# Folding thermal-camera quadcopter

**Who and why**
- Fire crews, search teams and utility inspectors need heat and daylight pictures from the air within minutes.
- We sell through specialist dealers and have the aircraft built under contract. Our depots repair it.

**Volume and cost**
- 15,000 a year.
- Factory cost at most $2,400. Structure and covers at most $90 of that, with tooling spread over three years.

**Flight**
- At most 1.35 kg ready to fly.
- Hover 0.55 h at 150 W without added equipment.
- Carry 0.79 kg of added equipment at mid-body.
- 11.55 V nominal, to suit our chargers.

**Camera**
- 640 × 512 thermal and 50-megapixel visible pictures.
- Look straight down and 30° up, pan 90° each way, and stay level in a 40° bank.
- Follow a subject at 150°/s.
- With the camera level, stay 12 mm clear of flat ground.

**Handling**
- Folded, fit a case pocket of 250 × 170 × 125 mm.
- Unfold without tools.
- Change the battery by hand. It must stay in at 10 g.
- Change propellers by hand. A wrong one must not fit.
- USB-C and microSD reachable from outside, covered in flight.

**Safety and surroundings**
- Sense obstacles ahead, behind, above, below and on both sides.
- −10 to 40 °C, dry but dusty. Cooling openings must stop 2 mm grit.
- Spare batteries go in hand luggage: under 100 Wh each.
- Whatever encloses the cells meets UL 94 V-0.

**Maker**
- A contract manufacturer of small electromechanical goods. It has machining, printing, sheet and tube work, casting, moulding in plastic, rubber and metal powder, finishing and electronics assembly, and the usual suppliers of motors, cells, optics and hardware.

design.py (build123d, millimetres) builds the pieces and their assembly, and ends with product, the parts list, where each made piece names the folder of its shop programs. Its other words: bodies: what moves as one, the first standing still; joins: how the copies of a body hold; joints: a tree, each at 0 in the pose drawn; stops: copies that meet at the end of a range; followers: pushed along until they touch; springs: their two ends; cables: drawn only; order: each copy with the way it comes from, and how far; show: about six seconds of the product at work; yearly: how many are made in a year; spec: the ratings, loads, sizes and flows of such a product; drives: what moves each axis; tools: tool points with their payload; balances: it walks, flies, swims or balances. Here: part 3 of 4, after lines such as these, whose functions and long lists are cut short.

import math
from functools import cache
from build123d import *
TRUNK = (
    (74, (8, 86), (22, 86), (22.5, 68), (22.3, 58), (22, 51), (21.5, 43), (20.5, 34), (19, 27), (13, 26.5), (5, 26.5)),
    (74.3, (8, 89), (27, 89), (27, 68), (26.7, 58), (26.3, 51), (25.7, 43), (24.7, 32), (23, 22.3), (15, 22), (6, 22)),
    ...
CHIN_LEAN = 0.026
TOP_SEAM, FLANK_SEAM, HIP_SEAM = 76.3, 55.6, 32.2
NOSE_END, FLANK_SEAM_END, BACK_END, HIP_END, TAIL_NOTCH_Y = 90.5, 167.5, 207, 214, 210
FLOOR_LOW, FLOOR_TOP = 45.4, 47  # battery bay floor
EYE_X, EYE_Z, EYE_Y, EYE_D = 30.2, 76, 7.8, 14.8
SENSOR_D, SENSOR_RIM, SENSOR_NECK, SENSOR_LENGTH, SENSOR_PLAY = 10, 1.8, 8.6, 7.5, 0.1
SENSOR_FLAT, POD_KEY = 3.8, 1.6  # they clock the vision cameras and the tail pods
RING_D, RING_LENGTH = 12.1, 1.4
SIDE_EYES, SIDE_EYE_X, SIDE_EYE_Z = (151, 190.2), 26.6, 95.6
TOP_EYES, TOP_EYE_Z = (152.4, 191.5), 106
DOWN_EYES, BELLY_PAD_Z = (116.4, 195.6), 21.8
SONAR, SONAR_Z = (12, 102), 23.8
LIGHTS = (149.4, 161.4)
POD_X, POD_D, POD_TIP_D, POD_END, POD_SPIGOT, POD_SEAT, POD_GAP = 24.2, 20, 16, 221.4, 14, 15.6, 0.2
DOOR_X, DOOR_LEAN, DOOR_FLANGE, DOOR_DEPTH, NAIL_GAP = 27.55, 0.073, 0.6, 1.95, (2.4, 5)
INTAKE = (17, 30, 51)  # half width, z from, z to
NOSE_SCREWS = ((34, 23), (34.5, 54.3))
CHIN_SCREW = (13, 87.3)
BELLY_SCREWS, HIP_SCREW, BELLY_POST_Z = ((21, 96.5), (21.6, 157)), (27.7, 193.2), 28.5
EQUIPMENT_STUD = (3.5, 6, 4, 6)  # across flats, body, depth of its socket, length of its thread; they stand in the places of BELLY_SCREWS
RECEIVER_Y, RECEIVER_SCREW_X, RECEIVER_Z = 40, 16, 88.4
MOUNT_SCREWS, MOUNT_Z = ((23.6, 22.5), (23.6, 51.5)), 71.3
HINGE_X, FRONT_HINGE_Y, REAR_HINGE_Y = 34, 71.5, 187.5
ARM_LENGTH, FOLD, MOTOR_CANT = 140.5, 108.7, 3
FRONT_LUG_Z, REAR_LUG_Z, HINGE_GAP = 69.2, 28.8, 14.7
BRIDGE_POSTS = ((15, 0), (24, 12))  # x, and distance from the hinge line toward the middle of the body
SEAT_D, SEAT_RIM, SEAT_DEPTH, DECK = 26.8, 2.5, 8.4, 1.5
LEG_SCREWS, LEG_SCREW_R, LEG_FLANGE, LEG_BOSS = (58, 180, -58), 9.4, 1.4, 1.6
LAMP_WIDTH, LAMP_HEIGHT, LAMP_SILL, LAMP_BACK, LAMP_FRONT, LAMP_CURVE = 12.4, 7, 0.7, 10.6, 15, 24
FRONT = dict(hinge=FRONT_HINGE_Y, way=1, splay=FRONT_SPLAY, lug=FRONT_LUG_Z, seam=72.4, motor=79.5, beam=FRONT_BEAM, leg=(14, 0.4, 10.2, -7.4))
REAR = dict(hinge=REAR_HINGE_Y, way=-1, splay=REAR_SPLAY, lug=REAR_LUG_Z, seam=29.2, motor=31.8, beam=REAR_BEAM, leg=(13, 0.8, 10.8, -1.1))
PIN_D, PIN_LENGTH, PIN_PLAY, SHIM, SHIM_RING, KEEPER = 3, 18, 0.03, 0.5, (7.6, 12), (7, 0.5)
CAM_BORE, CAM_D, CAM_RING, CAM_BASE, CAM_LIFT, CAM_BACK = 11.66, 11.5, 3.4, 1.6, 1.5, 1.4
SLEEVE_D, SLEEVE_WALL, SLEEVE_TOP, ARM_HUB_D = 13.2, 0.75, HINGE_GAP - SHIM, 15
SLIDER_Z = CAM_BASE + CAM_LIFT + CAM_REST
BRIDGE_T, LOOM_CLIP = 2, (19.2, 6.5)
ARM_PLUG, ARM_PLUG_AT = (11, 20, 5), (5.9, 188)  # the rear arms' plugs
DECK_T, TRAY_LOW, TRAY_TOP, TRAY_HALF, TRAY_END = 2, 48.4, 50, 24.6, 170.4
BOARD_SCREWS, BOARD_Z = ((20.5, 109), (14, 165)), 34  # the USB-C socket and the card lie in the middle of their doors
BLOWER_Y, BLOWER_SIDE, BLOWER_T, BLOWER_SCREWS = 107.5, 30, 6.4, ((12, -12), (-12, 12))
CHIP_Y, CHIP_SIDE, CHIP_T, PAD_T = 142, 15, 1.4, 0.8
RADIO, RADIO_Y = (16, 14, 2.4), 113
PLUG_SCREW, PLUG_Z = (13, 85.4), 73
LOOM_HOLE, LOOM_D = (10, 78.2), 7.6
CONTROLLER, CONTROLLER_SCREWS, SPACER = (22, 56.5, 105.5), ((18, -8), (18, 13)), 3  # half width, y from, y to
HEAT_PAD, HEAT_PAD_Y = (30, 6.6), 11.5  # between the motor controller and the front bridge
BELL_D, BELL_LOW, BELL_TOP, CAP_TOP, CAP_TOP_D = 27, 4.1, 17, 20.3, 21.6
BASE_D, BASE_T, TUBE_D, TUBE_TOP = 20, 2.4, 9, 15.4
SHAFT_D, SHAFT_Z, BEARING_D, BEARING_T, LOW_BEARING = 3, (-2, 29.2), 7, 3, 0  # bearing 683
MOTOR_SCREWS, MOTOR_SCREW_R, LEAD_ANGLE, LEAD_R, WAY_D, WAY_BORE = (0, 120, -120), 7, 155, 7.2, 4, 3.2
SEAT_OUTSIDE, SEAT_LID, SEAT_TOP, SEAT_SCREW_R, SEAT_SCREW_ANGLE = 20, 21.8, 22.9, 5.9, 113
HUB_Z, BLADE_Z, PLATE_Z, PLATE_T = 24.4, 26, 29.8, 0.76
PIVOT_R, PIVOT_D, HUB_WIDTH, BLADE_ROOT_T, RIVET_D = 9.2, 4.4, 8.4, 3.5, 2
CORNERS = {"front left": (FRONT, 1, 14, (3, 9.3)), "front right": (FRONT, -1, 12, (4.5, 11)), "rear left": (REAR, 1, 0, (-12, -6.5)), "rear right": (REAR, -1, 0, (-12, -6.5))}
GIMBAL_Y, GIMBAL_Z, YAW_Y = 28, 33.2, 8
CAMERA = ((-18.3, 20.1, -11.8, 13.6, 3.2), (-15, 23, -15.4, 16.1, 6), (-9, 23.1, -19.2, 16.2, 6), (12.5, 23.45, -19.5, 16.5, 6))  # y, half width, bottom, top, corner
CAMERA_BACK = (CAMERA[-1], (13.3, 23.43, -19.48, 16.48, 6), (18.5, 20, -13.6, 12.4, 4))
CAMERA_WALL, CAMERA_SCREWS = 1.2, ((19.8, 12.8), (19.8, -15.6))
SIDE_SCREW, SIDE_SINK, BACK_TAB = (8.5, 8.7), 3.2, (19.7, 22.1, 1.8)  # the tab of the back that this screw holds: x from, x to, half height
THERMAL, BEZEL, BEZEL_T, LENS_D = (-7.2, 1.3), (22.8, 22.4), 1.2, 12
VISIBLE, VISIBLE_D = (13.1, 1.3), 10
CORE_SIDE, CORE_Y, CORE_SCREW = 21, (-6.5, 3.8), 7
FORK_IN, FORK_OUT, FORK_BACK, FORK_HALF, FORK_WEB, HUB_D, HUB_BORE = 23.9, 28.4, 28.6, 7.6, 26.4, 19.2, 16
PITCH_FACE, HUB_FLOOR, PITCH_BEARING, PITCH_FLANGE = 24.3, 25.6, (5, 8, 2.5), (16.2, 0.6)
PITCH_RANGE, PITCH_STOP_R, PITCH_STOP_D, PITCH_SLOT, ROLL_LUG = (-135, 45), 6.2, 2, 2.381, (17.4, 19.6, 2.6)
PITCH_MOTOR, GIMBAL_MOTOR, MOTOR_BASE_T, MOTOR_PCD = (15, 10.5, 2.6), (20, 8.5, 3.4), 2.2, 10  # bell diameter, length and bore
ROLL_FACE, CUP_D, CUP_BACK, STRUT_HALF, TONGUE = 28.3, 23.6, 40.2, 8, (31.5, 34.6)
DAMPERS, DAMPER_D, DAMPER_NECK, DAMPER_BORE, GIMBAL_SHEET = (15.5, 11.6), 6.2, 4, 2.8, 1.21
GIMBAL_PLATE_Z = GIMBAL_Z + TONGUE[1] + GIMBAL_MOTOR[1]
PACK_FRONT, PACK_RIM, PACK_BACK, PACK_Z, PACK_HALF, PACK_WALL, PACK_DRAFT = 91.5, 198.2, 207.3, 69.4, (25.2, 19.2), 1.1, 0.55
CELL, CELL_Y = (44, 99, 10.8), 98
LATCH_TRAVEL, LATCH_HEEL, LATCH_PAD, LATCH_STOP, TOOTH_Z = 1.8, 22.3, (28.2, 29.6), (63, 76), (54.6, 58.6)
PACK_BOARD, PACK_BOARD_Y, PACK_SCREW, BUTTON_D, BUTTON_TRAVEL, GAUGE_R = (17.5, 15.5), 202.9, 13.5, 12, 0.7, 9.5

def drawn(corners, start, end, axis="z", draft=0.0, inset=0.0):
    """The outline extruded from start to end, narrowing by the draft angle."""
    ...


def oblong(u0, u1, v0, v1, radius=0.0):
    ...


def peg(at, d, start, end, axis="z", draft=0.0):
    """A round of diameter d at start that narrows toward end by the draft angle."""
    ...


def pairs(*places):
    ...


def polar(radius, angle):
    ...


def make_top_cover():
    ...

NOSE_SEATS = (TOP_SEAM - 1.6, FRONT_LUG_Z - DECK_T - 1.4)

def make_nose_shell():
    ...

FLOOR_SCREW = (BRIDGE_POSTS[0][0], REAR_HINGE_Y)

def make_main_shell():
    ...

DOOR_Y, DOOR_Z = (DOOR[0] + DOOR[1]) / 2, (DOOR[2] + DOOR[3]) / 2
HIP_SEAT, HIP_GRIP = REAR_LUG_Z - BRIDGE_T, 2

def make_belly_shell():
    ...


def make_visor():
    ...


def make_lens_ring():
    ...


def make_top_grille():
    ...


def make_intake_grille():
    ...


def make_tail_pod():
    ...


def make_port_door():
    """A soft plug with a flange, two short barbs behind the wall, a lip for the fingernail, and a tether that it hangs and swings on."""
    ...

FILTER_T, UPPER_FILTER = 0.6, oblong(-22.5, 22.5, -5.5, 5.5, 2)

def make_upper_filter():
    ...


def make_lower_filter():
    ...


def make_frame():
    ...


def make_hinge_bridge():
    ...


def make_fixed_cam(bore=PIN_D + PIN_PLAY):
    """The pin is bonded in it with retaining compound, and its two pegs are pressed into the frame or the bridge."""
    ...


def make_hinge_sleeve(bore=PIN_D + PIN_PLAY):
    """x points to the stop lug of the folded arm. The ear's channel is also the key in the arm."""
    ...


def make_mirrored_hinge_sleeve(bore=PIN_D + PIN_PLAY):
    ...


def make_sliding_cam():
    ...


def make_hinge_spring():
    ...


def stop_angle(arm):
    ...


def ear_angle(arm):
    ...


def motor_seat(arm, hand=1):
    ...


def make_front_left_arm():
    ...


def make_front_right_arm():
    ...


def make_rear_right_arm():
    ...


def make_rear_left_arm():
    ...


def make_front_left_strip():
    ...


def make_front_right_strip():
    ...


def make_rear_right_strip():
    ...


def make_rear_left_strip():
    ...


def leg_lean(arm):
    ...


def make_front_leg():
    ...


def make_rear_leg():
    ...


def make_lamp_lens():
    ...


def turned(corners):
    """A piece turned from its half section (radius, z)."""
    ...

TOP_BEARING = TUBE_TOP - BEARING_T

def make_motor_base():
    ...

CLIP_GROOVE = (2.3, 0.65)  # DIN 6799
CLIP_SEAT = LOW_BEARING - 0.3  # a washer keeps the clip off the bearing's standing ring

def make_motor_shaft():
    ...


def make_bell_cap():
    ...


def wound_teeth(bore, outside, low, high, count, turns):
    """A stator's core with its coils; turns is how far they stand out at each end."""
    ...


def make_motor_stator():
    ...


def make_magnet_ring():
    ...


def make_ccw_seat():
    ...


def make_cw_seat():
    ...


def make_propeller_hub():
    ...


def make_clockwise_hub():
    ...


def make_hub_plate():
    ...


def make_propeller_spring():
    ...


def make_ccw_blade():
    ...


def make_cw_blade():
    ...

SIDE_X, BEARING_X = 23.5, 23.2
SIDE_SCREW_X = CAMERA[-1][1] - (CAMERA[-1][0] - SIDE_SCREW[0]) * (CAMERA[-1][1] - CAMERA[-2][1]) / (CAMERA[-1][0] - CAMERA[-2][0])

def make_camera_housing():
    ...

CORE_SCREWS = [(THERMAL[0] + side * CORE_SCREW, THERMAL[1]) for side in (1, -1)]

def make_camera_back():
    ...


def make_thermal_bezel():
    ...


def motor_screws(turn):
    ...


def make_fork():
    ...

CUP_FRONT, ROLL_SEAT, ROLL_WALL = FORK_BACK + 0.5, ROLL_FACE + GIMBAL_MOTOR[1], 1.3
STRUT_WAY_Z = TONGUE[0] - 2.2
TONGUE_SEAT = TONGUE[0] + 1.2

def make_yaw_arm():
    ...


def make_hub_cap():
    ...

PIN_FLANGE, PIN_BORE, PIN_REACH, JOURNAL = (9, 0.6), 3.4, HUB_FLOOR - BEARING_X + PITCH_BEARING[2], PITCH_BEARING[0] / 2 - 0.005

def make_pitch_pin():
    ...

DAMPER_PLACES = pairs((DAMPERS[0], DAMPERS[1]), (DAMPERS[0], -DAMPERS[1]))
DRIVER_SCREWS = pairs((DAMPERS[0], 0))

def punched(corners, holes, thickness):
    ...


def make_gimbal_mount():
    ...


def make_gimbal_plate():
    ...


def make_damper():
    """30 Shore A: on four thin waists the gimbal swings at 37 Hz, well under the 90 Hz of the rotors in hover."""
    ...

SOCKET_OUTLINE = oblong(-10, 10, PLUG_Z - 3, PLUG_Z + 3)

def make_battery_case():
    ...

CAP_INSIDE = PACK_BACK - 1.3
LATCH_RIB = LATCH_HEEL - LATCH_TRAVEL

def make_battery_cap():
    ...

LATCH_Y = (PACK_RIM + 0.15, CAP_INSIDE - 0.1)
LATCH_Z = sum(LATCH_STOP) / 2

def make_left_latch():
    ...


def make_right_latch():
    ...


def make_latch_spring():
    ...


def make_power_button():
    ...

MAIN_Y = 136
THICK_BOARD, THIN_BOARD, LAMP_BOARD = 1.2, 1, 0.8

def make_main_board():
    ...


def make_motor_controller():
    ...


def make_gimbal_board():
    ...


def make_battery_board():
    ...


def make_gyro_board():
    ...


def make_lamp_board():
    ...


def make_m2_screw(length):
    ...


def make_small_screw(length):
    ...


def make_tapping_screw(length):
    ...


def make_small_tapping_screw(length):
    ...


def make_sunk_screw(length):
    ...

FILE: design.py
def make_side_screw():
    with BuildPart() as screw:
        add(turned(((0, -4), (0.6, -4), (0.8, -3.8), (0.8, -0.7), (1.5, 0), (0, 0))))
        with BuildSketch():
            Rectangle(1.5, 0.35)
            Rectangle(0.35, 1.5)
        extrude(amount=-0.6, mode=Mode.SUBTRACT)
    return screw.part


def make_set_screw(length):
    with BuildPart() as screw:
        add(turned(((0, -length), (0.75, -length), (1, 0.25 - length), (1, 0), (0, 0))))
        with BuildSketch():
            RegularPolygon(0.45, 6, major_radius=False)
        extrude(amount=-1.2, mode=Mode.SUBTRACT)
    return screw.part


def make_equipment_stud():
    """It clamps the belly to the frame, and its socket takes an M2 screw of the added equipment."""
    flats, body, depth, thread = EQUIPMENT_STUD
    with BuildPart() as stud:
        with BuildSketch():
            RegularPolygon(flats / 2, 6, major_radius=False)
        extrude(amount=body)
        add(peg((0, 0), 2, body, body - depth), mode=Mode.SUBTRACT)
        add(turned(((0, -thread), (0.75, -thread), (1, 0.25 - thread), (1, 0.5), (0, 0.5))))
    return stud.part


def make_m2_nut():
    with BuildPart() as nut:
        with BuildSketch():
            RegularPolygon(2, 6, major_radius=False)
            Circle(1, mode=Mode.SUBTRACT)
        extrude(amount=1.6)
    return nut.part


def make_grommet():
    bore, neck, rim = LOOM_D / 2 - 0.7, LOOM_D / 2, LOOM_D / 2 + 0.7
    return turned(((bore + 0.3, 0.7), (rim - 0.3, 0.7), (rim, 0), (neck, 0), (neck, -DECK_T), (rim, -DECK_T), (rim - 0.3, -DECK_T - 0.7), (bore + 0.3, -DECK_T - 0.7), (bore, -DECK_T), (bore, 0)))


CLIP_EYE_Z = 4.6


def make_loom_clip():
    with BuildPart() as clip:
        add([slab(5, 5, 0.8, 0.5), drawn(oblong(-1.5, 1.5, -1, 1), 0.8, CLIP_EYE_Z), peg((0, CLIP_EYE_Z), 6, -1.5, 1.5, "x")])
        add(peg((0, CLIP_EYE_Z), 4.6, -2, 2, "x"), mode=Mode.SUBTRACT)
    return clip.part


def sleeve(bore, outside, length):
    return turned(((bore / 2, 0), (outside / 2, 0), (outside / 2, length), (bore / 2, length)))


def bearing_rings(bore, outside, width):
    middle, ball = (bore + outside) / 2, 0.3 * (outside - bore)
    row = lambda d: Pos(0, 0, width / 2) * Torus(middle / 2, d / 2)
    return sleeve(bore, middle - 0.58 * ball, width) - row(ball + 0.02), sleeve(middle - 0.42 * ball, outside, width) + row(ball)


def make_hinge_pin():
    return turned(((0, 0), (1.2, 0), (PIN_D / 2, 0.3), (PIN_D / 2, PIN_LENGTH - 0.3), (1.2, PIN_LENGTH), (0, PIN_LENGTH)))


def make_shaft_clip():
    with BuildPart() as clip:
        add(sleeve(CLIP_GROOVE[0], 6, 0.6))
        Box(4, 1.9, 2, align=(Align.MIN, Align.CENTER, Align.CENTER), mode=Mode.SUBTRACT)
    return clip.part


def make_blade_rivet():
    grip = PLATE_Z + PLATE_T - HUB_Z
    return turned(((0, 0.6), (1, 0.5), (1.8, 0.15), (1.8, 0), (1, 0), (1, -grip), (1.5, -grip), (1.5, -grip - 0.4), (0.7, -grip - 0.4), (0.7, 1 - grip), (0, 1.2 - grip)))


def sensor(face):
    """A round sensor that looks along z, with the given half section of its face."""
    rim, neck = SENSOR_D / 2, SENSOR_NECK / 2
    return turned((*face, (rim - 0.2, 0), (rim, -0.2), (rim, -SENSOR_RIM), (neck, -SENSOR_RIM), (neck, 0.4 - SENSOR_LENGTH), (neck - 0.4, -SENSOR_LENGTH), (0, -SENSOR_LENGTH)))


def make_vision_camera():
    with BuildPart() as camera:
        add(sensor(((0, -0.1), (0.6, -0.15), (1.1, -0.5), (2.5, -0.2), (2.7, -0.4), (4.3, -0.4), (4.4, 0))))
        add(drawn(oblong(SENSOR_FLAT, 6, -4, 4), -SENSOR_RIM, -SENSOR_LENGTH), mode=Mode.SUBTRACT)
    return camera.part


def make_sonar():
    return sensor(((0, -1.2), (2, -1.2), (2, -1.5), (3.4, -1.5), (4.2, 0)))


def make_landing_light():
    return sensor(((0, 0), (1.2, -0.2), (1.8, -0.6), (4.2, -0.3), (4.3, 0)))


def make_receiver():
    with BuildPart() as receiver:
        add(punched(oblong(-19, 19, -14.5, 14.5, 2), [(at, 2) for at in pairs((RECEIVER_SCREW_X, 0))], 1))
        add([drawn(oblong(-12.5, 12.5, -12.5, 12.5, 2), 1, 5), peg((1.5, 1.5), 2, 5, 5.4), drawn(oblong(-9, 9, -8, 8), 0, -1.8)])
    return receiver.part


def slab(width, length, height, radius=1.0):
    with BuildPart() as block:
        with BuildSketch():
            RectangleRounded(width, length, radius)
        extrude(amount=height)
    return block.part


def make_button_switch():
    with BuildPart() as switch:
        add(slab(4.7, 3.5, 1.4, 0.3))
        add(peg((0, 0), 2.1, 1 - BUTTON_TRAVEL, 2), mode=Mode.SUBTRACT)
    return switch.part


def make_blower():
    half = BLOWER_SIDE / 2
    with BuildPart() as blower:
        add(punched(oblong(-half, half, -half, half, 3), [(at, 1.8) for at in BLOWER_SCREWS], BLOWER_T))
        add([peg((0, 0), 25, 0.8, BLOWER_T - 0.8), peg((0, 0), 19, -1, 1), drawn(oblong(-8.5, 12.4, 0, half + 1), 0.8, BLOWER_T - 0.8)], mode=Mode.SUBTRACT)
        with BuildSketch(Plane.XY.offset(1.3)):
            Circle(6.5)
            with PolarLocations(8.7, 17):
                Rectangle(5.6, 0.5, rotation=20)
        extrude(amount=BLOWER_T - 2)
    return blower.part


BLADES_X = (-7, -3, -1, 1, 3, 7)


def make_battery_plug():
    with BuildPart() as plug:
        add(drawn(oblong(-16, 16, 83, 88), FRONT_LUG_Z, FRONT_LUG_Z + 2))
        add(drawn(oblong(-10.4, 10.4, 83, PACK_FRONT - 0.1), FRONT_LUG_Z, PLUG_Z + 3.4))
        blades = [oblong(x - 0.4, x + 0.4, PLUG_Z - 1.8, PLUG_Z + 1.8) for x in BLADES_X]
        add([part for blade in blades for part in (drawn(blade, 90, PACK_FRONT + 3.6, "y"), drawn(blade, PACK_FRONT + 3.6, PACK_FRONT + 4.4, "y", 20))])
        add([peg(at, 2.2, FRONT_LUG_Z, FRONT_LUG_Z + 3) for at in pairs(PLUG_SCREW)], mode=Mode.SUBTRACT)
    return plug.part


def make_battery_socket():
    with BuildPart() as body:
        add([drawn(SOCKET_OUTLINE, PACK_FRONT, PACK_FRONT + 5.4, "y"), drawn(SOCKET_OUTLINE, PACK_FRONT + 1.4, PACK_FRONT + 2.6, "y", inset=-1.5)])
        add([drawn(oblong(x - 0.42, x + 0.42, 90, PACK_FRONT + 4.7), PLUG_Z - 2, PLUG_Z + 2) for x in BLADES_X], mode=Mode.SUBTRACT)
        add([drawn(oblong(x - 0.82, x + 0.82, PLUG_Z - 2.4, PLUG_Z + 2.4), PACK_FRONT, PACK_FRONT + 0.7, "y", 32) for x in BLADES_X], mode=Mode.SUBTRACT)
    return body.part


def make_thermal_core():
    half, front = CORE_SIDE / 2, CAMERA[0][0] + 2.3
    with BuildPart() as core:
        add(drawn(oblong(-half, half, -half, half, 5), *CORE_Y, "y"))
        add([peg((0, 0), LENS_D, CORE_Y[0], front, "y"), peg((0, 0), 15, CORE_Y[0], CORE_Y[0] - 4, "y")])
        add([peg((0, 0), 10.8, front, front + 0.6, "y"), peg((0, 0), 9.6, front, front + 2.4, "y"), peg((0, 0), 8.4, front, CORE_Y[0] + 6, "y")], mode=Mode.SUBTRACT)
        add([peg(at, 1.6, CORE_Y[1], CORE_Y[1] - 4, "y") for at in pairs((CORE_SCREW, 0))], mode=Mode.SUBTRACT)
    return core.part


def make_thermal_lens():
    with BuildPart() as lens:
        Cylinder(4.77, 2, align=(Align.CENTER, Align.CENTER, Align.MIN))
        with Locations((0, 0, -10)):
            Sphere(12, mode=Mode.INTERSECT)
    return lens.part


def make_visible_camera():
    rim = VISIBLE_D / 2
    with BuildPart() as camera:
        add(turned(((0, -0.4), (1.4, -0.5), (2.2, -1), (3.2, -0.3), (rim - 0.5, -0.3), (rim - 0.4, 0), (rim, 0), (rim, -2), (0, -2))))
        add(drawn(oblong(-6, 6, -7, 7, 1), -2, -10))
    return camera.part


def gimbal_stator(bell, length, bore):
    """The base with its wound stator; the angle sensor lies in the base."""
    with BuildPart() as stator:
        add([sleeve(bore + 0.86, bell, MOTOR_BASE_T), sleeve(bore + 0.86, bore + 1.8, length - 2.3)])
        add(wound_teeth(bore + 1.6, bell - 3.6, MOTOR_BASE_T + 1.2, length - 3.2, 9, 0.8))
        add([peg(at, 1.6, 0, MOTOR_BASE_T) for at in motor_screws(-90)], mode=Mode.SUBTRACT)
    return stator.part


def gimbal_rotor(bell, length, bore, flanged=False):
    rim, shaft, mouth = bell / 2, bore / 2 + 0.4, MOTOR_BASE_T + 0.4
    with BuildPart() as rotor:
        add(turned(((bore / 2, 0.4), (shaft, 0.4), (shaft, length - 2.2), (rim - 1.6, length - 2.2), (rim - 1.6, mouth), (rim, mouth), (rim, length - 0.3), (rim - 0.3, length), (bore / 2, length))))
        if flanged:
            add(sleeve(bell - 1, *PITCH_FLANGE).translate((0, 0, mouth)))
        else:
            add([peg(at, 1.6, length - 2.2, length) for at in motor_screws(-90)], mode=Mode.SUBTRACT)
    return rotor.part


# ---------------------------------------------------------------- places


class Corner:
    """The frames of one arm, its motor and its propeller."""

    def __init__(self, number, name, arm, side, hub_turn, blade_turns):
        self.number, self.name, self.arm, self.side = number, name, arm, side
        self.hand = side * arm["way"]
        self.hinge = Pos(side * HINGE_X, arm["hinge"]) * Rot(0, 0, arm["way"] * 90 - self.hand * arm["splay"])
        self.lug = self.hinge * Pos(0, 0, arm["lug"])
        self.foot = self.hinge * Pos(ARM_LENGTH, 0, arm["motor"] - SEAT_DEPTH)
        self.motor = self.hinge * motor_seat(arm, self.hand)
        self.rotor = self.motor * Rot(0, 0, self.hand * hub_turn)
        self.cap = self.rotor * Rot(0, 0, -self.hand * SEAT_SCREW_ANGLE)
        self.pivots = [self.rotor * Pos(0, way * self.hand * PIVOT_R, BLADE_Z) for way in (1, -1)]
        self.blades = [pivot * Rot(0, 0, 180 - self.hand * (turn + hub_turn)) for pivot, turn in zip(self.pivots, blade_turns)]
        self.spread = [90 - way * (turn + hub_turn) for way, turn in zip((1, -1), blade_turns)]
        self.lamp = self.foot * Pos(LAMP_BACK, 0, LAMP_SILL + LAMP_HEIGHT / 2 + 0.03) * Plane.YZ.location


corners = [Corner(k + 1, name, *setting) for k, (name, setting) in enumerate(CORNERS.items())]
front_left, front_right, rear_left, rear_right = corners
clockwise, anticlockwise = [front_left, rear_right], [front_right, rear_left]


def facing(at, way, along=None):
    return Plane(at, x_dir=along, z_dir=way).location


UP, DOWN, AHEAD, AFT, LEFT, RIGHT = (0, 0, 1), (0, 0, -1), (0, -1, 0), (0, 1, 0), (1, 0, 0), (-1, 0, 0)
gimbal = Pos(0, GIMBAL_Y, GIMBAL_Z)
yaw_axis = Pos(0, GIMBAL_Y + YAW_Y)
yaw_motor = yaw_axis * facing((0, 0, GIMBAL_PLATE_Z), DOWN, RIGHT)
roll_motor = gimbal * facing((0, ROLL_SEAT, 0), AHEAD, LEFT)
pitch_motor = gimbal * facing((PITCH_FACE, 0, 0), RIGHT, AHEAD)
pitch_pin_place, pitch_bearing_place = (gimbal * facing((-x, 0, 0), LEFT) for x in (HUB_FLOOR, BEARING_X))
front_bridge = Pos(0, FRONT_HINGE_Y, FRONT_LUG_Z + HINGE_GAP)
rear_bridge = Pos(0, REAR_HINGE_Y, REAR_LUG_Z) * Rot(180, 0, 0)
bush_places = [yaw_axis * Pos(0, 0, GIMBAL_PLATE_Z + 0.01), gimbal * Pos(0, YAW_Y, TONGUE[0] - 0.3), gimbal * facing((0, ROLL_SEAT + 0.1, 0), AFT), gimbal * facing((0, FORK_WEB - 0.3, 0), AFT), gimbal * facing((0, 25.9, STRUT_WAY_Z), AFT)]
controller_place = front_bridge * Pos(0, 0, BRIDGE_T + SPACER)
driver_place = yaw_axis * Pos(0, 0, GIMBAL_PLATE_Z + GIMBAL_SHEET + SPACER)
main_place = Pos(0, MAIN_Y, BOARD_Z - THICK_BOARD)
pack_board_place = facing((0, PACK_BOARD_Y - THIN_BOARD, PACK_Z), AFT, LEFT)
intake_z = (INTAKE[1] + INTAKE[2]) / 2
intake_place = facing((0, TRUNK[0][0] + CHIN_LEAN * (60 - intake_z), intake_z), (0, -1, -CHIN_LEAN), LEFT)
vision_places = [facing((side * EYE_X, EYE_Y + 0.3, EYE_Z), AHEAD, UP) for side in (1, -1)] + [facing((side * SIDE_EYE_X, y, SIDE_EYE_Z), (side, 0, 0), UP) for y in SIDE_EYES for side in (1, -1)]
vision_places += [facing((0, y, TOP_EYE_Z), UP, AFT) for y in TOP_EYES] + [facing((0, y, BELLY_PAD_Z + 0.2), DOWN, AFT) for y in DOWN_EYES] + [facing((side * POD_X, POD_END - 0.3, HIP_SEAM), AFT, UP) for side in (1, -1)]
FILTER_X, FILTER_LEAN = 24.25, 0.06
ARM_PLUG_Z = REAR_LUG_Z + HINGE_GAP - ARM_PLUG[2]
CELL_PAD, END_PAD, ANTENNA, ANTENNA_FOOT = (38, 80, 1.3), (38, 30, 1.1), (0.8, 5.5, 60), 69.9
IMU, IMU_Y, IMU_PAD = (10, 10, 6), 77.4, 2


def from_below(places, z):
    return [facing((*at, z), DOWN) for at in places]


def from_above(places, z):
    return [Pos(*at, z) for at in places]


if __name__ == "__main__":
    vision, sonar, light = make_vision_camera(), make_sonar(), make_landing_light()
    lens_ring, pod, door, upper_filter, lower_filter = make_lens_ring(), make_tail_pod(), make_port_door(), make_upper_filter(), make_lower_filter()
    bridge, pin, fixed_cam, sliding_cam, hinge_spring, shim = make_hinge_bridge(), make_hinge_pin(), make_fixed_cam(), make_sliding_cam(), make_hinge_spring(), sleeve(*SHIM_RING, SHIM)
    front_leg, rear_leg, lamp_lens, lamp_board, antenna = make_front_leg(), make_rear_leg(), make_lamp_lens(), make_lamp_board(), slab(*ANTENNA, 0.2)
    base, stator, magnets, cap, shaft, clip = make_motor_base(), make_motor_stator(), make_magnet_ring(), make_bell_cap(), make_motor_shaft(), make_shaft_clip()
    (inner_ring, outer_ring), (pitch_inner, pitch_outer) = bearing_rings(SHAFT_D, BEARING_D, BEARING_T), bearing_rings(*PITCH_BEARING)
    hinge_sleeve, mirrored_sleeve, cw_hub = make_hinge_sleeve(), make_mirrored_hinge_sleeve(), make_clockwise_hub()
    cw_seat, ccw_seat, cw_blade, ccw_blade = make_cw_seat(), make_ccw_seat(), make_cw_blade(), make_ccw_blade()
    hub, hub_plate, rivet, prop_spring = make_propeller_hub(), make_hub_plate(), make_blade_rivet(), make_propeller_spring()
    damper, hub_cap, spacer, latch_spring = make_damper(), make_hub_cap(), sleeve(2.2, 4, SPACER), make_latch_spring()
    pan_stator, pan_rotor = gimbal_stator(*GIMBAL_MOTOR), gimbal_rotor(*GIMBAL_MOTOR)
    cell, cell_pad = slab(*CELL, 1.5), slab(*CELL_PAD)
    m2x4, m2x5, m2x6, sunk6 = make_m2_screw(4), make_m2_screw(5), make_m2_screw(6), make_sunk_screw(6)
    small3, small4, small5, small8 = make_small_screw(3), make_small_screw(4), make_small_screw(5), make_small_screw(8)
    tapping6, tapping16, tapping4, tapping5 = make_tapping_screw(6.5), make_tapping_screw(16), make_small_tapping_screw(4.5), make_small_tapping_screw(5)
    bearing_places = [c.motor * Pos(0, 0, z) for c in corners for z in (LOW_BEARING, TOP_BEARING)]
    assembly = Compound(children=[
        Location() * make_frame(),  # Frame-1
        Location() * make_top_cover(),  # Top cover-1
        Location() * make_nose_shell(),  # Nose shell-1
        Location() * make_main_shell(),  # Main shell-1
        Location() * make_belly_shell(),  # Belly shell-1
        Location() * make_visor(),  # Visor-1
        Location() * make_top_grille(),  # Top grille-1
        intake_place * make_intake_grille(),  # Intake grille-1
        *[facing((side * EYE_X, EYE_Y + RING_LENGTH - 0.3, EYE_Z), AHEAD) * lens_ring for side in (1, -1)],  # Lens ring
        *[facing((side * POD_X, HIP_END, HIP_SEAM), AFT, UP) * pod for side in (1, -1)],  # Tail pod
        *[facing((side * DOOR_X, DOOR_Y, DOOR_Z), (side, 0, -DOOR_LEAN), AFT) * door for side in (1, -1)],  # Port door
        *[facing((side * (27.86 - FILTER_T), 135, 65), (side, 0, -0.0367), AFT) * upper_filter for side in (1, -1)],  # Upper filter
        *[facing((side * FILTER_X - FILTER_T * (side > 0), 0, 0), (1, 0, -side * FILTER_LEAN), AFT) * lower_filter for side in (1, -1)],  # Lower filter
        *[place * vision for place in vision_places],  # Vision camera
        *[place * sonar for place in from_below(pairs(SONAR), SONAR_Z + 0.2)],  # Sonar
        *[place * light for place in from_below([(0, y) for y in LIGHTS], BELLY_PAD_Z + 0.2)],  # Landing light
        Pos(0, RECEIVER_Y, RECEIVER_Z - 1) * make_receiver(),  # Satellite receiver-1
        Pos(0, IMU_Y, FRONT_LUG_Z) * slab(*IMU[:2], IMU_PAD),  # Inertial pad-1
        *[place * make_grommet() for place in from_above(pairs(LOOM_HOLE), FRONT_LUG_Z)],  # Grommet
        Pos(0, IMU_Y, FRONT_LUG_Z + IMU_PAD) * slab(*IMU),  # Inertial unit-1
        Pos(0, BLOWER_Y, TRAY_LOW - BLOWER_T) * make_blower(),  # Blower-1
        main_place * make_main_board(),  # Main board-1
        Pos(0, CHIP_Y, BOARD_Z) * slab(CHIP_SIDE, CHIP_SIDE, CHIP_T, 0.2),  # Processor-1
        Pos(0, CHIP_Y, BOARD_Z + CHIP_T) * slab(13, 13, PAD_T),  # Thermal pad-1
        Pos(0, RADIO_Y, BOARD_Z) * slab(*RADIO, 0.3),  # Radio module-1
        front_bridge * Pos(0, HEAT_PAD_Y, BRIDGE_T) * slab(*HEAT_PAD, SPACER),  # Controller pad-1
        *[place * slab(*ARM_PLUG) for place in from_above(pairs(ARM_PLUG_AT), ARM_PLUG_Z)],  # Arm plug
        controller_place * make_motor_controller(),  # Motor controller-1
        Location() * make_battery_plug(),  # Battery plug-1
        *[place * bridge for place in (front_bridge, rear_bridge)],  # Hinge bridge
        *[c.lug * Pos(0, 0, -DECK_T + (c.arm is REAR) * 0.6) * pin for c in corners],  # Hinge pin
        *[c.lug * Rot(0, 0, c.hand * stop_angle(c.arm)) * fixed_cam for c in corners],  # Fixed cam
        *[c.lug * Pos(0, 0, SLIDER_Z) * Rot(0, 0, c.hand * ear_angle(c.arm)) * sliding_cam for c in corners],  # Sliding cam
        *[c.lug * Pos(0, 0, SLIDER_Z + CAM_BACK) * hinge_spring for c in corners],  # Hinge spring
        *[c.lug * Pos(0, 0, HINGE_GAP - SHIM) * shim for c in corners],  # Hinge shim
        *[c.lug * Pos(0, 0, SLEEVE_TOP - KEEPER[1] - 0.05) * sleeve(PIN_D, *KEEPER) for c in corners],  # Hinge keeper
        *[c.lug * Rot(0, 0, stop_angle(c.arm)) * hinge_sleeve for c in clockwise],  # Hinge sleeve
        *[c.lug * Rot(0, 0, -stop_angle(c.arm)) * mirrored_sleeve for c in anticlockwise],  # Mirrored hinge sleeve
        front_left.hinge * make_front_left_arm(),  # Front left arm-1
        front_right.hinge * make_front_right_arm(),  # Front right arm-1
        rear_left.hinge * make_rear_left_arm(),  # Rear left arm-1
        rear_right.hinge * make_rear_right_arm(),  # Rear right arm-1
        front_left.hinge * make_front_left_strip(),  # Front left strip-1
        front_right.hinge * make_front_right_strip(),  # Front right strip-1
        rear_left.hinge * make_rear_left_strip(),  # Rear left strip-1
        rear_right.hinge * make_rear_right_strip(),  # Rear right strip-1
        *[c.foot * front_leg for c in corners[:2]],  # Front leg
        *[c.foot * rear_leg for c in corners[2:]],  # Rear leg
        *[c.foot * Rot(0, leg_lean(FRONT), 0) * Pos(FRONT["leg"][1], 0, -ANTENNA_FOOT) * antenna for c in corners[:2]],  # Antenna
        *[c.lamp * lamp_lens for c in corners],  # Lamp lens
        *[c.lamp * Pos(0, -0.8, -LAMP_BOARD) * lamp_board for c in corners],  # Lamp board
        *[c.motor * base for c in corners],  # Motor base
        *[c.motor * Pos(*polar(LEAD_R, c.hand * LEAD_ANGLE)) * sleeve(WAY_BORE, WAY_D - 0.04, BASE_T) for c in corners],  # Lead bush
        *[c.motor * stator for c in corners],  # Motor stator
        *[c.rotor * magnets for c in corners],  # Magnet ring
        *[c.cap * cap for c in corners],  # Bell cap
        *[c.rotor * shaft for c in corners],  # Motor shaft
        *[c.motor * Pos(0, 0, CLIP_SEAT - 0.6) * clip for c in corners],  # Shaft clip
        *[c.motor * Pos(0, 0, CLIP_SEAT) * sleeve(SHAFT_D + 0.05, 4.2, LOW_BEARING - CLIP_SEAT) for c in corners],  # Shaft washer
        *[place * inner_ring for place in bearing_places],  # Bearing inner ring
        *[place * outer_ring for place in bearing_places],  # Bearing outer ring
        *[c.rotor * cw_seat for c in clockwise],  # Clockwise seat
        *[c.rotor * ccw_seat for c in anticlockwise],  # Anticlockwise seat
        *[c.rotor * Pos(0, 0, CAP_TOP) * prop_spring for c in corners],  # Propeller spring
        *[c.rotor * hub for c in anticlockwise],  # Propeller hub
        *[c.rotor * cw_hub for c in clockwise],  # Clockwise hub
        *[place * Pos(0, 0, BLADE_ROOT_T) * sleeve(PIVOT_D + 0.2, 7, PLATE_Z - BLADE_Z - BLADE_ROOT_T) for c in corners for place in c.pivots],  # Wave washer
        *[c.rotor * Pos(0, 0, PLATE_Z) * Rot(0, 0, 90) * hub_plate for c in corners],  # Hub plate
        *[place * cw_blade for c in clockwise for place in c.blades],  # Clockwise blade
        *[place * ccw_blade for c in anticlockwise for place in c.blades],  # Anticlockwise blade
        *[place * Pos(0, 0, PLATE_Z + PLATE_T - BLADE_Z) * rivet for c in corners for place in c.pivots],  # Blade rivet
        yaw_axis * Pos(0, 0, MOUNT_Z - GIMBAL_SHEET) * make_gimbal_mount(),  # Gimbal mount-1
        yaw_axis * Pos(0, 0, GIMBAL_PLATE_Z) * make_gimbal_plate(),  # Gimbal plate-1
        *[yaw_axis * place * damper for place in from_above(DAMPER_PLACES, MOUNT_Z)],  # Damper
        *[place * sleeve(WAY_BORE, WAY_D - 0.04, 1.5) for place in bush_places],  # Cable bush
        *[Pos(c.side * LOOM_CLIP[0], c.arm["hinge"] + c.arm["way"] * LOOM_CLIP[1], c.arm["lug"]) * make_loom_clip() for c in corners],  # Loom clip
        driver_place * make_gimbal_board(),  # Gimbal board-1
        *[place * pan_stator for place in (yaw_motor, roll_motor)],  # Gimbal stator
        *[place * pan_rotor for place in (yaw_motor, roll_motor * Rot(0, 0, 180))],  # Gimbal rotor
        pitch_motor * gimbal_stator(*PITCH_MOTOR),  # Pitch stator-1
        pitch_motor * gimbal_rotor(*PITCH_MOTOR, True),  # Pitch rotor-1
        gimbal * make_yaw_arm(),  # Yaw arm-1
        gimbal * make_fork(),  # Fork-1
        pitch_pin_place * make_pitch_pin(),  # Pitch pin-1
        pitch_pin_place * Pos(0, 0, -PIN_FLANGE[1]) * sleeve(2.9, PIN_BORE - 0.04, 5.6),  # Cable liner-1
        pitch_bearing_place * pitch_inner,  # Pitch bearing inner ring-1
        pitch_bearing_place * pitch_outer,  # Pitch bearing outer ring-1
        gimbal * facing((0.2 - HUB_FLOOR, -PITCH_STOP_R, 0), RIGHT) * make_set_screw(5),  # Pitch stop-1
        *[gimbal * facing(at, way) * hub_cap for at, way in (((FORK_OUT, 0, 0), LEFT), ((-FORK_OUT, 0, 0), RIGHT), ((0, CUP_BACK, 0), AFT))],  # Hub cap
        gimbal * make_camera_housing(),  # Camera housing-1
        gimbal * make_camera_back(),  # Camera back-1
        gimbal * facing((THERMAL[0], CAMERA[0][0] + 0.8, THERMAL[1]), AHEAD, LEFT) * make_thermal_bezel(),  # Thermal bezel-1
        gimbal * Pos(THERMAL[0], 0, THERMAL[1]) * make_thermal_core(),  # Thermal core-1
        gimbal * facing((THERMAL[0], CAMERA[0][0] + 4.7, THERMAL[1]), AHEAD) * make_thermal_lens(),  # Thermal lens-1
        gimbal * facing((VISIBLE[0], CAMERA[0][0], VISIBLE[1]), AHEAD, LEFT) * make_visible_camera(),  # Visible camera-1
        gimbal * facing((10.5, CAMERA_BACK[-1][0] - CAMERA_WALL, 0), AHEAD, LEFT) * make_gyro_board(),  # Gyro board-1
        Location() * make_battery_case(),  # Battery case-1
        Location() * make_battery_cap(),  # Battery cap-1
        Location() * make_battery_socket(),  # Battery socket-1
        *[Pos(0, CELL_Y + CELL[1] / 2, PACK_Z + (k - 1.5) * CELL[2]) * cell for k in range(3)],  # Cell
        *[facing((0, CELL_Y + CELL[1] / 2, PACK_Z + side * 1.5 * CELL[2]), (0, 0, side), LEFT) * cell_pad for side in (1, -1)],  # Cell pad
        facing((0, CELL_Y, PACK_Z), AHEAD, LEFT) * slab(*END_PAD),  # End pad-1
        pack_board_place * make_battery_board(),  # Battery board-1
        pack_board_place * Pos(0, 0, THIN_BOARD) * make_button_switch(),  # Button switch-1
        pack_board_place * Pos(0, 0, THIN_BOARD + 1) * turned(((0, 0), (1, 0), (1, 1.5), (0, 1.5))),  # Switch plunger-1
        facing((0, CAP_INSIDE, PACK_Z), AFT) * make_power_button(),  # Power button-1
        Location() * make_left_latch(),  # Left latch-1
        Location() * make_right_latch(),  # Right latch-1
        *[facing((side * LATCH_RIB, sum(LATCH_Y) / 2, LATCH_Z), (side, 0, 0)) * latch_spring for side in (1, -1)],  # Latch spring
        *[front_bridge * place * spacer for place in from_above(pairs(*CONTROLLER_SCREWS), BRIDGE_T)],  # Spacer
        *[driver_place * place * spacer for place in from_above(DRIVER_SCREWS, -SPACER)],  # Spacer
        *[bridge_place * place * sunk6 for bridge_place in (front_bridge, rear_bridge) for place in from_above(pairs(*BRIDGE_POSTS), BRIDGE_T)],  # Bridge screw
        *[c.cap * Pos(side * SEAT_SCREW_R, 0, SEAT_TOP) * make_sunk_screw(5) for c in corners for side in (1, -1)],  # Seat screw
        *[c.motor * place * m2x4 for c in corners for place in from_below([polar(MOTOR_SCREW_R, a) for a in MOTOR_SCREWS], -DECK)],  # Motor screw
        *[c.foot * place * tapping5 for c in corners for place in from_below([polar(LEG_SCREW_R, a) for a in LEG_SCREWS], LEG_BOSS - 1.2)],  # Leg screw
        *[place * m2x6 for place in from_below(pairs(CHIN_SCREW), BELLY_POST_Z - 1.5)],  # Belly screw
        *[place * make_equipment_stud() for place in from_below(pairs(*BELLY_SCREWS), BELLY_POST_Z - 1.5)],  # Equipment stud
        *[place * m2x4 for place in from_below(pairs(HIP_SCREW), HIP_SEAT - HIP_GRIP)],  # Hip screw
        *[place * m2x5 for place in from_above(pairs(FLOOR_SCREW), FLOOR_TOP)],  # Floor screw
        *[place * tapping6 for place in from_below(pairs(NOSE_SCREWS[0]), NOSE_SEATS[0])],  # Nose screw

        *[place * tapping16 for place in from_below(pairs(NOSE_SCREWS[1]), NOSE_SEATS[1])],  # Long nose screw
        *[place * tapping6 for place in from_below(pairs(*MOUNT_SCREWS), MOUNT_Z - GIMBAL_SHEET)],  # Mount screw
        *[place * tapping4 for place in from_below(pairs((RECEIVER_SCREW_X, RECEIVER_Y)), RECEIVER_Z - 1)],  # Receiver screw
        *[place * m2x5 for place in from_below(pairs(*BOARD_SCREWS), BOARD_Z - THICK_BOARD)],  # Main board screw
        *[controller_place * place * make_small_screw(6) for place in from_above(pairs(*CONTROLLER_SCREWS), THICK_BOARD)],  # Controller screw
        *[place * m2x6 for place in from_above(pairs(PLUG_SCREW), FRONT_LUG_Z + 2)],  # Plug screw
        *[place * small8 for place in from_below([(x, BLOWER_Y + y) for x, y in BLOWER_SCREWS], TRAY_LOW - BLOWER_T)],  # Blower screw
        *[driver_place * place * make_m2_screw(8) for place in from_above(DRIVER_SCREWS, THICK_BOARD)],  # Gimbal board screw
        *[yaw_axis * place * make_m2_nut() for place in from_below(DRIVER_SCREWS, GIMBAL_PLATE_Z)],  # Gimbal board nut
        *[yaw_motor * place * small3 for place in from_below(motor_screws(-90), -GIMBAL_SHEET)],  # Stator screw
        *[roll_motor * place * small3 for place in from_below(motor_screws(-90), -ROLL_WALL)],  # Stator screw
        *[pitch_motor * place * small3 for place in from_below(motor_screws(-90), PITCH_FACE - HUB_FLOOR)],  # Stator screw
        *[yaw_motor * place * small4 for place in from_above(motor_screws(-90), GIMBAL_MOTOR[1] + TONGUE[1] - TONGUE_SEAT)],  # Rotor screw
        *[roll_motor * place * small4 for place in from_above(motor_screws(90), ROLL_SEAT - FORK_WEB)],  # Rotor screw
        *[gimbal * facing((x, CAMERA[-1][0] + 1.4, z), AFT) * small5 for x, z in pairs(*CAMERA_SCREWS)],  # Camera screw
        gimbal * facing((0.1 - SIDE_SCREW_X, *SIDE_SCREW), RIGHT) * make_side_screw(),  # Side screw-1
        *[gimbal * facing((x, CORE_Y[1] + 1.5, z), AFT) * small4 for x, z in CORE_SCREWS],  # Core screw
        *[facing((x, PACK_BOARD_Y - THIN_BOARD, z), AHEAD) * tapping4 for x, z in pairs((PACK_SCREW, PACK_Z))],  # Battery board screw
    ])


# ---------------------------------------------------------------- product

ORANGE, ARM_GREY, BLACK, SILVER, GUNMETAL = "#f2772b plastic", "#333435 plastic", "#1b1b1c plastic", "#b9bcc0 paint", "#55575a paint"


def made(material, finish, *names, **more):
    return {name: {"folder": name.lower().replace(" ", "_"), "material": material, "finish": finish, **more} for name in names}


def standard(size, *names):
    return {name: {"bought": size} for name in names}


def unit(description, material, finish, grams, **more):
    return {"bought": description, "material": material, "finish": finish, "grams": grams, **more}


def tapped(places, start, end):
    return [{"male": False, "d": 1.6, "pitch": 0.35, "from": [*at, start], "to": [*at, end]} for at in places]


def copies(name, first, last=None):
    return [f"{name}-{k}" for k in range(first, (last or first) + 1)]


def share(name, number, count):
    """The copies of a piece that belong to the corner of that number."""
    return copies(name, (number - 1) * count + 1, number * count)


def spot(place, x=0.0, y=0.0, z=0.0):
    return [round(v, 3) for v in (place * Pos(x, y, z)).position]


def heading(place, x, y, z):
    return [round(v, 5) for v in (place * Pos(x, y, z)).position - place.position]


def put(names, way=None, travel=20, **more):
    return {"put": [names] if isinstance(names, str) else names, **({"from": list(way), "travel": travel} if way else {}), **more}


def group(name, *steps):
    return {"group": name, "steps": list(steps)}


ROTOR_MOTOR = "frameless brushless outrunner motor 2209, 12 slots, 14 magnets, 900 KV, 11.55 V 16 A"
PAN_MOTOR = "brushless gimbal motor 1604, hollow shaft of bore 3.4, two bearings, magnetic angle sensor, 11.55 V 1 A"
TILT_MOTOR = "brushless gimbal motor 1105, flanged bell, two bearings, magnetic angle sensor, 11.55 V 0.8 A"
pieces = {
    **made("PC-ABS", ORANGE, "Top cover", "Nose shell", "Main shell", "Belly shell", "Tail pod"),
    **made("PC-ABS V0", ORANGE, "Battery case", "Battery cap", "Left latch", "Right latch", "Power button"),
    **made("TPE", ORANGE, "Port door"),
    **made("PC", "#2a2c2e plastic", "Visor"),
    **made("PC", "#e9eaea plastic", "Lamp lens"),
    **made("PC-ABS", BLACK, "Top grille", "Intake grille"),
    **made("PC-ABS", "#3a3c3f plastic", "Thermal bezel"),
    **made("fabric", "black fabric", "Upper filter", "Lower filter"),
    **made("PA6-GF30", ARM_GREY, *(f"{name.capitalize()} {part}" for name in CORNERS for part in ("arm", "strip")), "Front leg", "Rear leg"),
    **made("PA6-GF30", "#34373a plastic", "Clockwise blade", "Anticlockwise blade", "Clockwise seat", "Anticlockwise seat", "Propeller hub", "Clockwise hub"),
    **made("aluminium A380", "#4a4b4d paint", "Frame"),
    **made("aluminium A380", GUNMETAL, "Yaw arm"),
    **made("aluminium A380", "#85888c paint", "Fork"),
    **made("aluminium A380", SILVER, "Camera housing", "Camera back"),
    **made("aluminium 5052-H32", "#202124 anodised aluminium", "Hinge bridge", "Gimbal mount", "Gimbal plate", "Hub plate"),
    **made("aluminium 6061-T6", "#e0561e anodised aluminium", "Lens ring", "Bell cap"),
    **made("aluminium 6061-T6", "#202124 anodised aluminium", "Motor base"),
    **made("aluminium 6061-T6", "anodised aluminium", "Hub cap", "Pitch pin"),
    **made("stainless steel 420", "stainless steel", "Fixed cam", "Sliding cam", "Hinge sleeve", "Mirrored hinge sleeve", "Motor shaft"),
    **made("spring steel", "spring steel", "Hinge spring", "Propeller spring", "Latch spring"),
    **made("silicone", "black rubber", "Damper"),
    **made("FR4", "black plastic", "Main board", "Motor controller", "Gimbal board", "Battery board", "Lamp board", "Gyro board"),
    "Vision camera": unit("vision camera module, 1.3 MP, one MIPI lane, keyed 10 mm barrel, 3.3 V 0.1 W; sold in stereo pairs on one forked flex with a 20-way plug", "plastic", "#101011 plastic", 0.9),
    "Sonar": unit("ultrasonic transducer 10 mm, 40 kHz, 5 V, with lead and plug", "aluminium", "aluminium", 0.9),
    "Landing light": unit("LED landing light module 10 mm, 5 V 1 W, with lead and plug", "plastic", "white plastic", 0.8),
    "Satellite receiver": unit("GNSS receiver module with 25 mm patch antenna and compass, 5 V 0.3 W", "ceramic", "#d9c9a3 plastic", 14),
    "Inertial unit": unit("dual inertial measuring module with barometer, weighted, SPI, 3.3 V", "zinc", "zinc steel", 4),
    "Inertial pad": unit("silicone gel mounting pad 10 x 10 x 2, adhesive", "silicone", "grey rubber", 0.2),
    "Blower": unit("radial blower fan 30 x 30 x 6.4, 5 V 0.8 W", "plastic", "black plastic", 6),
    "Processor": unit("vision and video processor with stacked memory and its own regulators, BGA 15 x 15, 3.3 V, 2.5 W", "plastic", "black plastic", 0.8),
    "Thermal pad": unit("soft thermal pad 13 x 13 x 1, squeezed to 0.8, 5 W/mK", "silicone", "#8f9bb3 rubber", 0.4),
    "Controller pad": unit("soft thermal pad 30 x 6.6 x 3.5, squeezed to 3, 5 W/mK", "silicone", "#8f9bb3 rubber", 1.8),
    "Radio module": unit("shielded video and control radio module 16 x 14, 0.9, 2.4 and 5.8 GHz, with its TCXO, filters, switches and amplifiers, two 50 ohm ports, SDIO, 3.3 V 2 W", "tin", "zinc steel", 1.6),
    "Arm plug": unit("keyed in-line plug and socket, mated, 3 poles of 20 A and 2 of 1 A", "plastic", "#d8b021 plastic", 2.4),
    "Battery plug": unit("blade battery plug, 2 power and 4 signal blades with tapered tips, 60 A", "plastic", "black plastic", 4),
    "Battery socket": unit("blade battery socket, 2 power and 4 signal contacts in funnels, 60 A, UL 94 V-0 housing", "plastic", "black plastic", 3),
    **{name: unit("tactile switch 4.7 x 3.5 x 2.5, travel 0.7, surface mount, spring return, 50 mA", "plastic", "black plastic", grams) for name, grams in (("Button switch", 0.06), ("Switch plunger", 0.01))},
    "End pad": unit("adhesive foam pad 38 x 30 x 1.5", "foam", "black foam", 0.15),
    "Grommet": unit("rubber grommet, bore 6.2, for a 7.6 hole in 2 mm", "rubber", "black rubber", 0.15),
    "Cell": unit("lithium polymer pouch cell 3.85 V 7.1 Ah, 10.8 x 44 x 99, with thermistor", "aluminium", "aluminium", 105),
    "Cell pad": unit("adhesive foam pad 38 x 80 x 2", "foam", "black foam", 0.4),
    "Antenna": unit("printed dipole antenna 0.9, 2.4 and 5.8 GHz, 60 x 5.5", "FR4", "green plastic", 0.5),
    "Motor stator": unit(ROTOR_MOTOR, "copper", "copper", 24),
    "Magnet ring": unit(ROTOR_MOTOR, "steel", "blackened steel", 14),
    "Gimbal stator": unit(PAN_MOTOR, "aluminium", "blackened steel", 7, threads=tapped(motor_screws(-90), 0, MOTOR_BASE_T)),
    "Gimbal rotor": unit(PAN_MOTOR, "steel", "blackened steel", 6, threads=tapped(motor_screws(-90), GIMBAL_MOTOR[1], GIMBAL_MOTOR[1] - 2.2)),
    "Pitch stator": unit(TILT_MOTOR, "aluminium", "blackened steel", 5, threads=tapped(motor_screws(-90), 0, MOTOR_BASE_T)),
    "Pitch rotor": unit(TILT_MOTOR, "steel", "blackened steel", 4.5),
    "Thermal core": unit("uncooled thermal camera core 640 x 512 with 13 mm lens barrel, 5 V 0.7 W", "aluminium", "black paint", 19,
                         threads=[{"male": False, "d": 1.6, "pitch": 0.35, "from": [x, CORE_Y[1], 0], "to": [x, CORE_Y[1] - 4, 0]} for x in (CORE_SCREW, -CORE_SCREW)]),
    "Thermal lens": unit("coated germanium lens 9.5 mm", "glass", "chrome", 0.6),
    "Visible camera": unit("autofocus camera module 50 MP, f/1.9, 3.3 V 0.6 W", "plastic", "#101011 plastic", 4),
    "Blade rivet": unit("semi-tubular rivet 2 x 7.4, oval head, steel, grips 6.2", "zinc steel", "zinc steel", 0.19, set=True),
    "Shaft washer": unit("brass thrust washer for miniature motors, 3.05 x 4.2 x 0.3", "brass", "brass", 0.02),
    "Wave washer": unit("wave spring washer 4.6 x 7 x 0.1, free height 0.6, 2 N at 0.3", "spring steel", "spring steel", 0.02, flexible=True),
    "Cable bush": unit("nylon cable bush, bore 3.2, for a 4 hole, 1.5 long", "nylon", "white plastic", 0.01),
    "Lead bush": unit("nylon cable bush, bore 3.2, for a 4 hole, 2.4 long", "nylon", "white plastic", 0.01),
    "Cable liner": unit("nylon tube 3.4 x 2.9, 5.6 long", "nylon", "white plastic", 0.02),
    "Loom clip": unit("adhesive nylon cable clamp with a latching eye, for a bundle of 4.4", "nylon", "black plastic", 0.1),
    "Hinge shim": unit("self-adhesive nylon thrust washer 7.6 x 12 x 0.5", "nylon", "white plastic", 0.04),
    "Hinge keeper": unit("push-on retaining ring for a 3 mm pin, 7 across, 0.5 high, holds 150 N", "spring steel", "blackened steel", 0.05),
    **{f"Pitch bearing {ring} ring": unit("ball bearing MR85ZZ, 5 x 8 x 2.5", "steel", "steel", grams) for ring, grams in (("inner", 0.15), ("outer", 0.25))},
    "Spacer": unit("round spacer M2 x 3, bore 2.2, outside 4, nylon", "nylon", "white plastic", 0.03),
    "Equipment stud": unit("hexagon standoff M2 x 6, 3.5 across flats, socket M2 x 4, stud M2 x 6 with locking patch, steel 8.8", "steel", "zinc steel", 0.55, threads=[{"male": True, "d": 2, "pitch": 0.4, "from": [0, 0, 0], "to": [0, 0, -EQUIPMENT_STUD[3]]}]),
    **standard("BEARING 683", "Bearing inner ring", "Bearing outer ring"),
    **standard("ISO2338 3x18", "Hinge pin"),
    **standard("DIN6799 2.3", "Shaft clip"),
    # The machine screws are bought with a locking patch on the thread
    "Side screw": unit("countersunk screw ISO 7046 M1.6 x 4, cross recess", "steel", "blackened steel", 0.06, threads=[{"male": True, "d": 1.6, "pitch": 0.35, "from": [0, 0, -0.7], "to": [0, 0, -4]}]),
    **standard("ISO10642 M2x6", "Bridge screw"),
    **standard("ISO10642 M2x5", "Seat screw"),
    **standard("ISO7045 M2x4", "Motor screw", "Hip screw"),
    **standard("ISO7045 M2x5", "Floor screw", "Main board screw"),
    **standard("ISO7045 M2x8", "Gimbal board screw"),
    **standard("ISO4032 M2", "Gimbal board nut"),
    **standard("ISO4026 M2x5", "Pitch stop"),
    **standard("ISO7045 M2x6", "Belly screw", "Plug screw"),
    **standard("ISO7045 M1.6x6", "Controller screw"),
    **standard("ISO7045 M1.6x3", "Stator screw"),
    **standard("ISO7045 M1.6x4", "Rotor screw", "Core screw"),
    **standard("ISO7045 M1.6x5", "Camera screw"),
    **standard("ISO7045 M1.6x8", "Blower screw"),
    **standard("TAPPING 1.7x4.5", "Battery board screw", "Receiver screw"),
    **standard("TAPPING 1.7x5", "Leg screw"),
    **standard("TAPPING 2.2x6.5", "Nose screw", "Mount screw"),
    **standard("TAPPING 2.2x16", "Long nose screw"),
}

bodies = {
    "airframe": ["Frame-1"],
    "yaw stage": ["Yaw arm-1", "Gimbal rotor-1", "Gimbal stator-2", "Hub cap-3", *copies("Cable bush", 2, 3), "Cable bush-5", *copies("Rotor screw", 1, 3), *copies("Stator screw", 4, 6)],
    "roll stage": ["Fork-1", "Gimbal rotor-2", "Pitch stator-1", "Pitch pin-1", "Cable liner-1", "Pitch bearing inner ring-1", "Hub cap-1", "Hub cap-2", "Cable bush-4", *copies("Rotor screw", 4, 6), *copies("Stator screw", 7, 9)],
    "camera": ["Camera housing-1", "Camera back-1", "Thermal bezel-1", "Thermal core-1", "Thermal lens-1", "Visible camera-1", "Gyro board-1", "Pitch rotor-1", "Pitch bearing outer ring-1", "Pitch stop-1", "Side screw-1", *copies("Camera screw", 1, 4), *copies("Core screw", 1, 2)],
    "battery": ["Battery case-1", "Battery cap-1", "Battery socket-1", "Battery board-1", "Button switch-1", "End pad-1", *copies("Cell", 1, 3), *copies("Cell pad", 1, 2), *copies("Latch spring", 1, 2), *copies("Battery board screw", 1, 2)],
    "button": ["Power button-1", "Switch plunger-1"],  # the button only lies on the plunger, whose spring returns both
    "left latch": ["Left latch-1"],
    "right latch": ["Right latch-1"],
}
sensor_seats = ["Visor-1"] * 2 + ["Top cover-1"] * 6 + ["Belly shell-1"] * 2 + ["Tail pod-1", "Tail pod-2"]
glued = [(f"Vision camera-{k + 1}", seat) for k, seat in enumerate(sensor_seats)]
glued += [(f"{name}-{k}", seat) for k in (1, 2) for name, seat in (("Lens ring", "Visor-1"), ("Tail pod", "Main shell-1"), ("Sonar", "Belly shell-1"), ("Landing light", "Belly shell-1"), ("Upper filter", "Main shell-1"), ("Lower filter", "Belly shell-1"), ("Hub cap", "Fork-1"))]
glued += [("Visor-1", "Nose shell-1"), ("Top grille-1", "Top cover-1"), ("Intake grille-1", "Nose shell-1"), ("Inertial pad-1", "Frame-1"), ("Inertial unit-1", "Inertial pad-1"), ("Thermal pad-1", "Processor-1"), ("Hub cap-3", "Yaw arm-1"),
          ("Thermal bezel-1", "Camera housing-1"), ("Thermal lens-1", "Thermal core-1"), ("Visible camera-1", "Camera housing-1"), ("Gyro board-1", "Camera back-1"), ("Battery socket-1", "Battery case-1"),
          ("End pad-1", "Cell-2"), ("Cell-1", "Cell-2"), ("Cell-2", "Cell-3"), ("Cell pad-1", "Cell-3"), ("Cell pad-2", "Cell-1"), ("Cell pad-1", "Battery case-1"), ("Cell pad-2", "Battery case-1")]
glued += [*zip(copies("Cable bush", 1, 5), ("Gimbal plate-1", "Yaw arm-1", "Yaw arm-1", "Fork-1", "Yaw arm-1")), *zip(copies("Loom clip", 1, 4), ["Frame-1"] * 2 + ["Hinge bridge-2"] * 2)]
glued += [("Pitch pin-1", "Fork-1"), ("Cable liner-1", "Pitch pin-1"), ("Pitch rotor-1", "Camera housing-1"), ("Pitch bearing outer ring-1", "Camera housing-1")]
glued += [("Controller pad-1", "Hinge bridge-1"), *((plug_copy, "Frame-1") for plug_copy in copies("Arm plug", 1, 2))]
pressed = [("Port door-1", "Belly shell-1"), ("Port door-2", "Belly shell-1")]
joins = [["Top cover-1", "Main shell-1", "snap"], ["Battery cap-1", "Battery case-1", "weld"], ["Processor-1", "Main board-1", "solder"], ["Radio module-1", "Main board-1", "solder"], ["Button switch-1", "Battery board-1", "solder"]]
joins += [[door_copy, "Belly shell-1", "snap"] for door_copy in copies("Port door", 1, 2)]
joins += [[grommet, "Frame-1", "snap"] for grommet in copies("Grommet", 1, 2)]
joins += [[damper_copy, plate, "snap"] for damper_copy in copies("Damper", 1, 4) for plate in ("Gimbal mount-1", "Gimbal plate-1")]

opened = {f"{c.name} fold": FOLD for c in corners}
spread = {f"{c.name} {which} blade": round(angle, 1) for c in corners for which, angle in zip(("inner", "outer"), c.spread)}
gimbal_centre, yaw_centre = spot(gimbal), spot(yaw_motor)
joints = [
    {"name": "yaw", "type": "hinge", "on": "airframe", "moves": "yaw stage", "at": yaw_centre, "axis": UP, "range": [-100, 100], "after": opened},
    {"name": "roll", "type": "hinge", "on": "yaw stage", "moves": "roll stage", "at": gimbal_centre, "axis": AHEAD, "range": [-45, 45], "after": opened},
    {"name": "pitch", "type": "hinge", "on": "roll stage", "moves": "camera", "at": gimbal_centre, "axis": RIGHT, "range": PITCH_RANGE},
    {"name": "battery", "type": "slide", "on": "airframe", "moves": "battery", "at": [0, PACK_RIM, PACK_Z], "axis": AFT, "range": [0, 120], "comes_out": True,
     "after": {"left latch": LATCH_TRAVEL, "right latch": LATCH_TRAVEL}, "holds_by": ["Left latch-1", "Main shell-1"]},
    {"name": "button", "type": "slide", "on": "battery", "moves": "button", "at": [0, CAP_INSIDE, PACK_Z], "axis": AHEAD, "range": [0, BUTTON_TRAVEL]},
]
drives = [
    {"joint": "yaw", "by": ["Gimbal stator-1", "Gimbal rotor-1"], "rated": 0.02, "peak": 0.04, "speed": 200},
    {"joint": "roll", "by": ["Gimbal stator-2", "Gimbal rotor-2"], "rated": 0.02, "peak": 0.04, "speed": 200},
    {"joint": "pitch", "by": ["Pitch stator-1", "Pitch rotor-1"], "rated": 0.01, "peak": 0.02, "speed": 300},
]
stops, followers, springs, groups, front_propellers = [{"joint": "battery", "at": 0, "between": ["Battery socket-1", "Battery plug-1"]}], [], [], [], []
stops += [{"joint": "pitch", "at": end, "between": ["Pitch stop-1", "Fork-1"]} for end in PITCH_RANGE]
stops += [{"joint": "button", "at": 0, "between": ["Power button-1", "Battery cap-1"]}, {"joint": "button", "at": BUTTON_TRAVEL, "between": ["Switch plunger-1", "Button switch-1"]}]

for k, (side, name) in enumerate(((1, "left latch"), (-1, "right latch"))):
    latch_copy, ends = f"{name.capitalize()}-1", [[side * x, sum(LATCH_Y) / 2, LATCH_Z] for x in (LATCH_RIB, LATCH_PAD[0])]
    joints.append({"name": name, "type": "slide", "on": "battery", "moves": name, "at": ends[1], "axis": [-side, 0, 0], "range": [0, LATCH_TRAVEL]})
    stops += [{"joint": name, "at": at, "between": [latch_copy, "Battery cap-1"]} for at in (0, LATCH_TRAVEL)]
    springs.append({"copy": f"Latch spring-{k + 1}", "from": ["battery", ends[0]], "to": [name, ends[1]]})
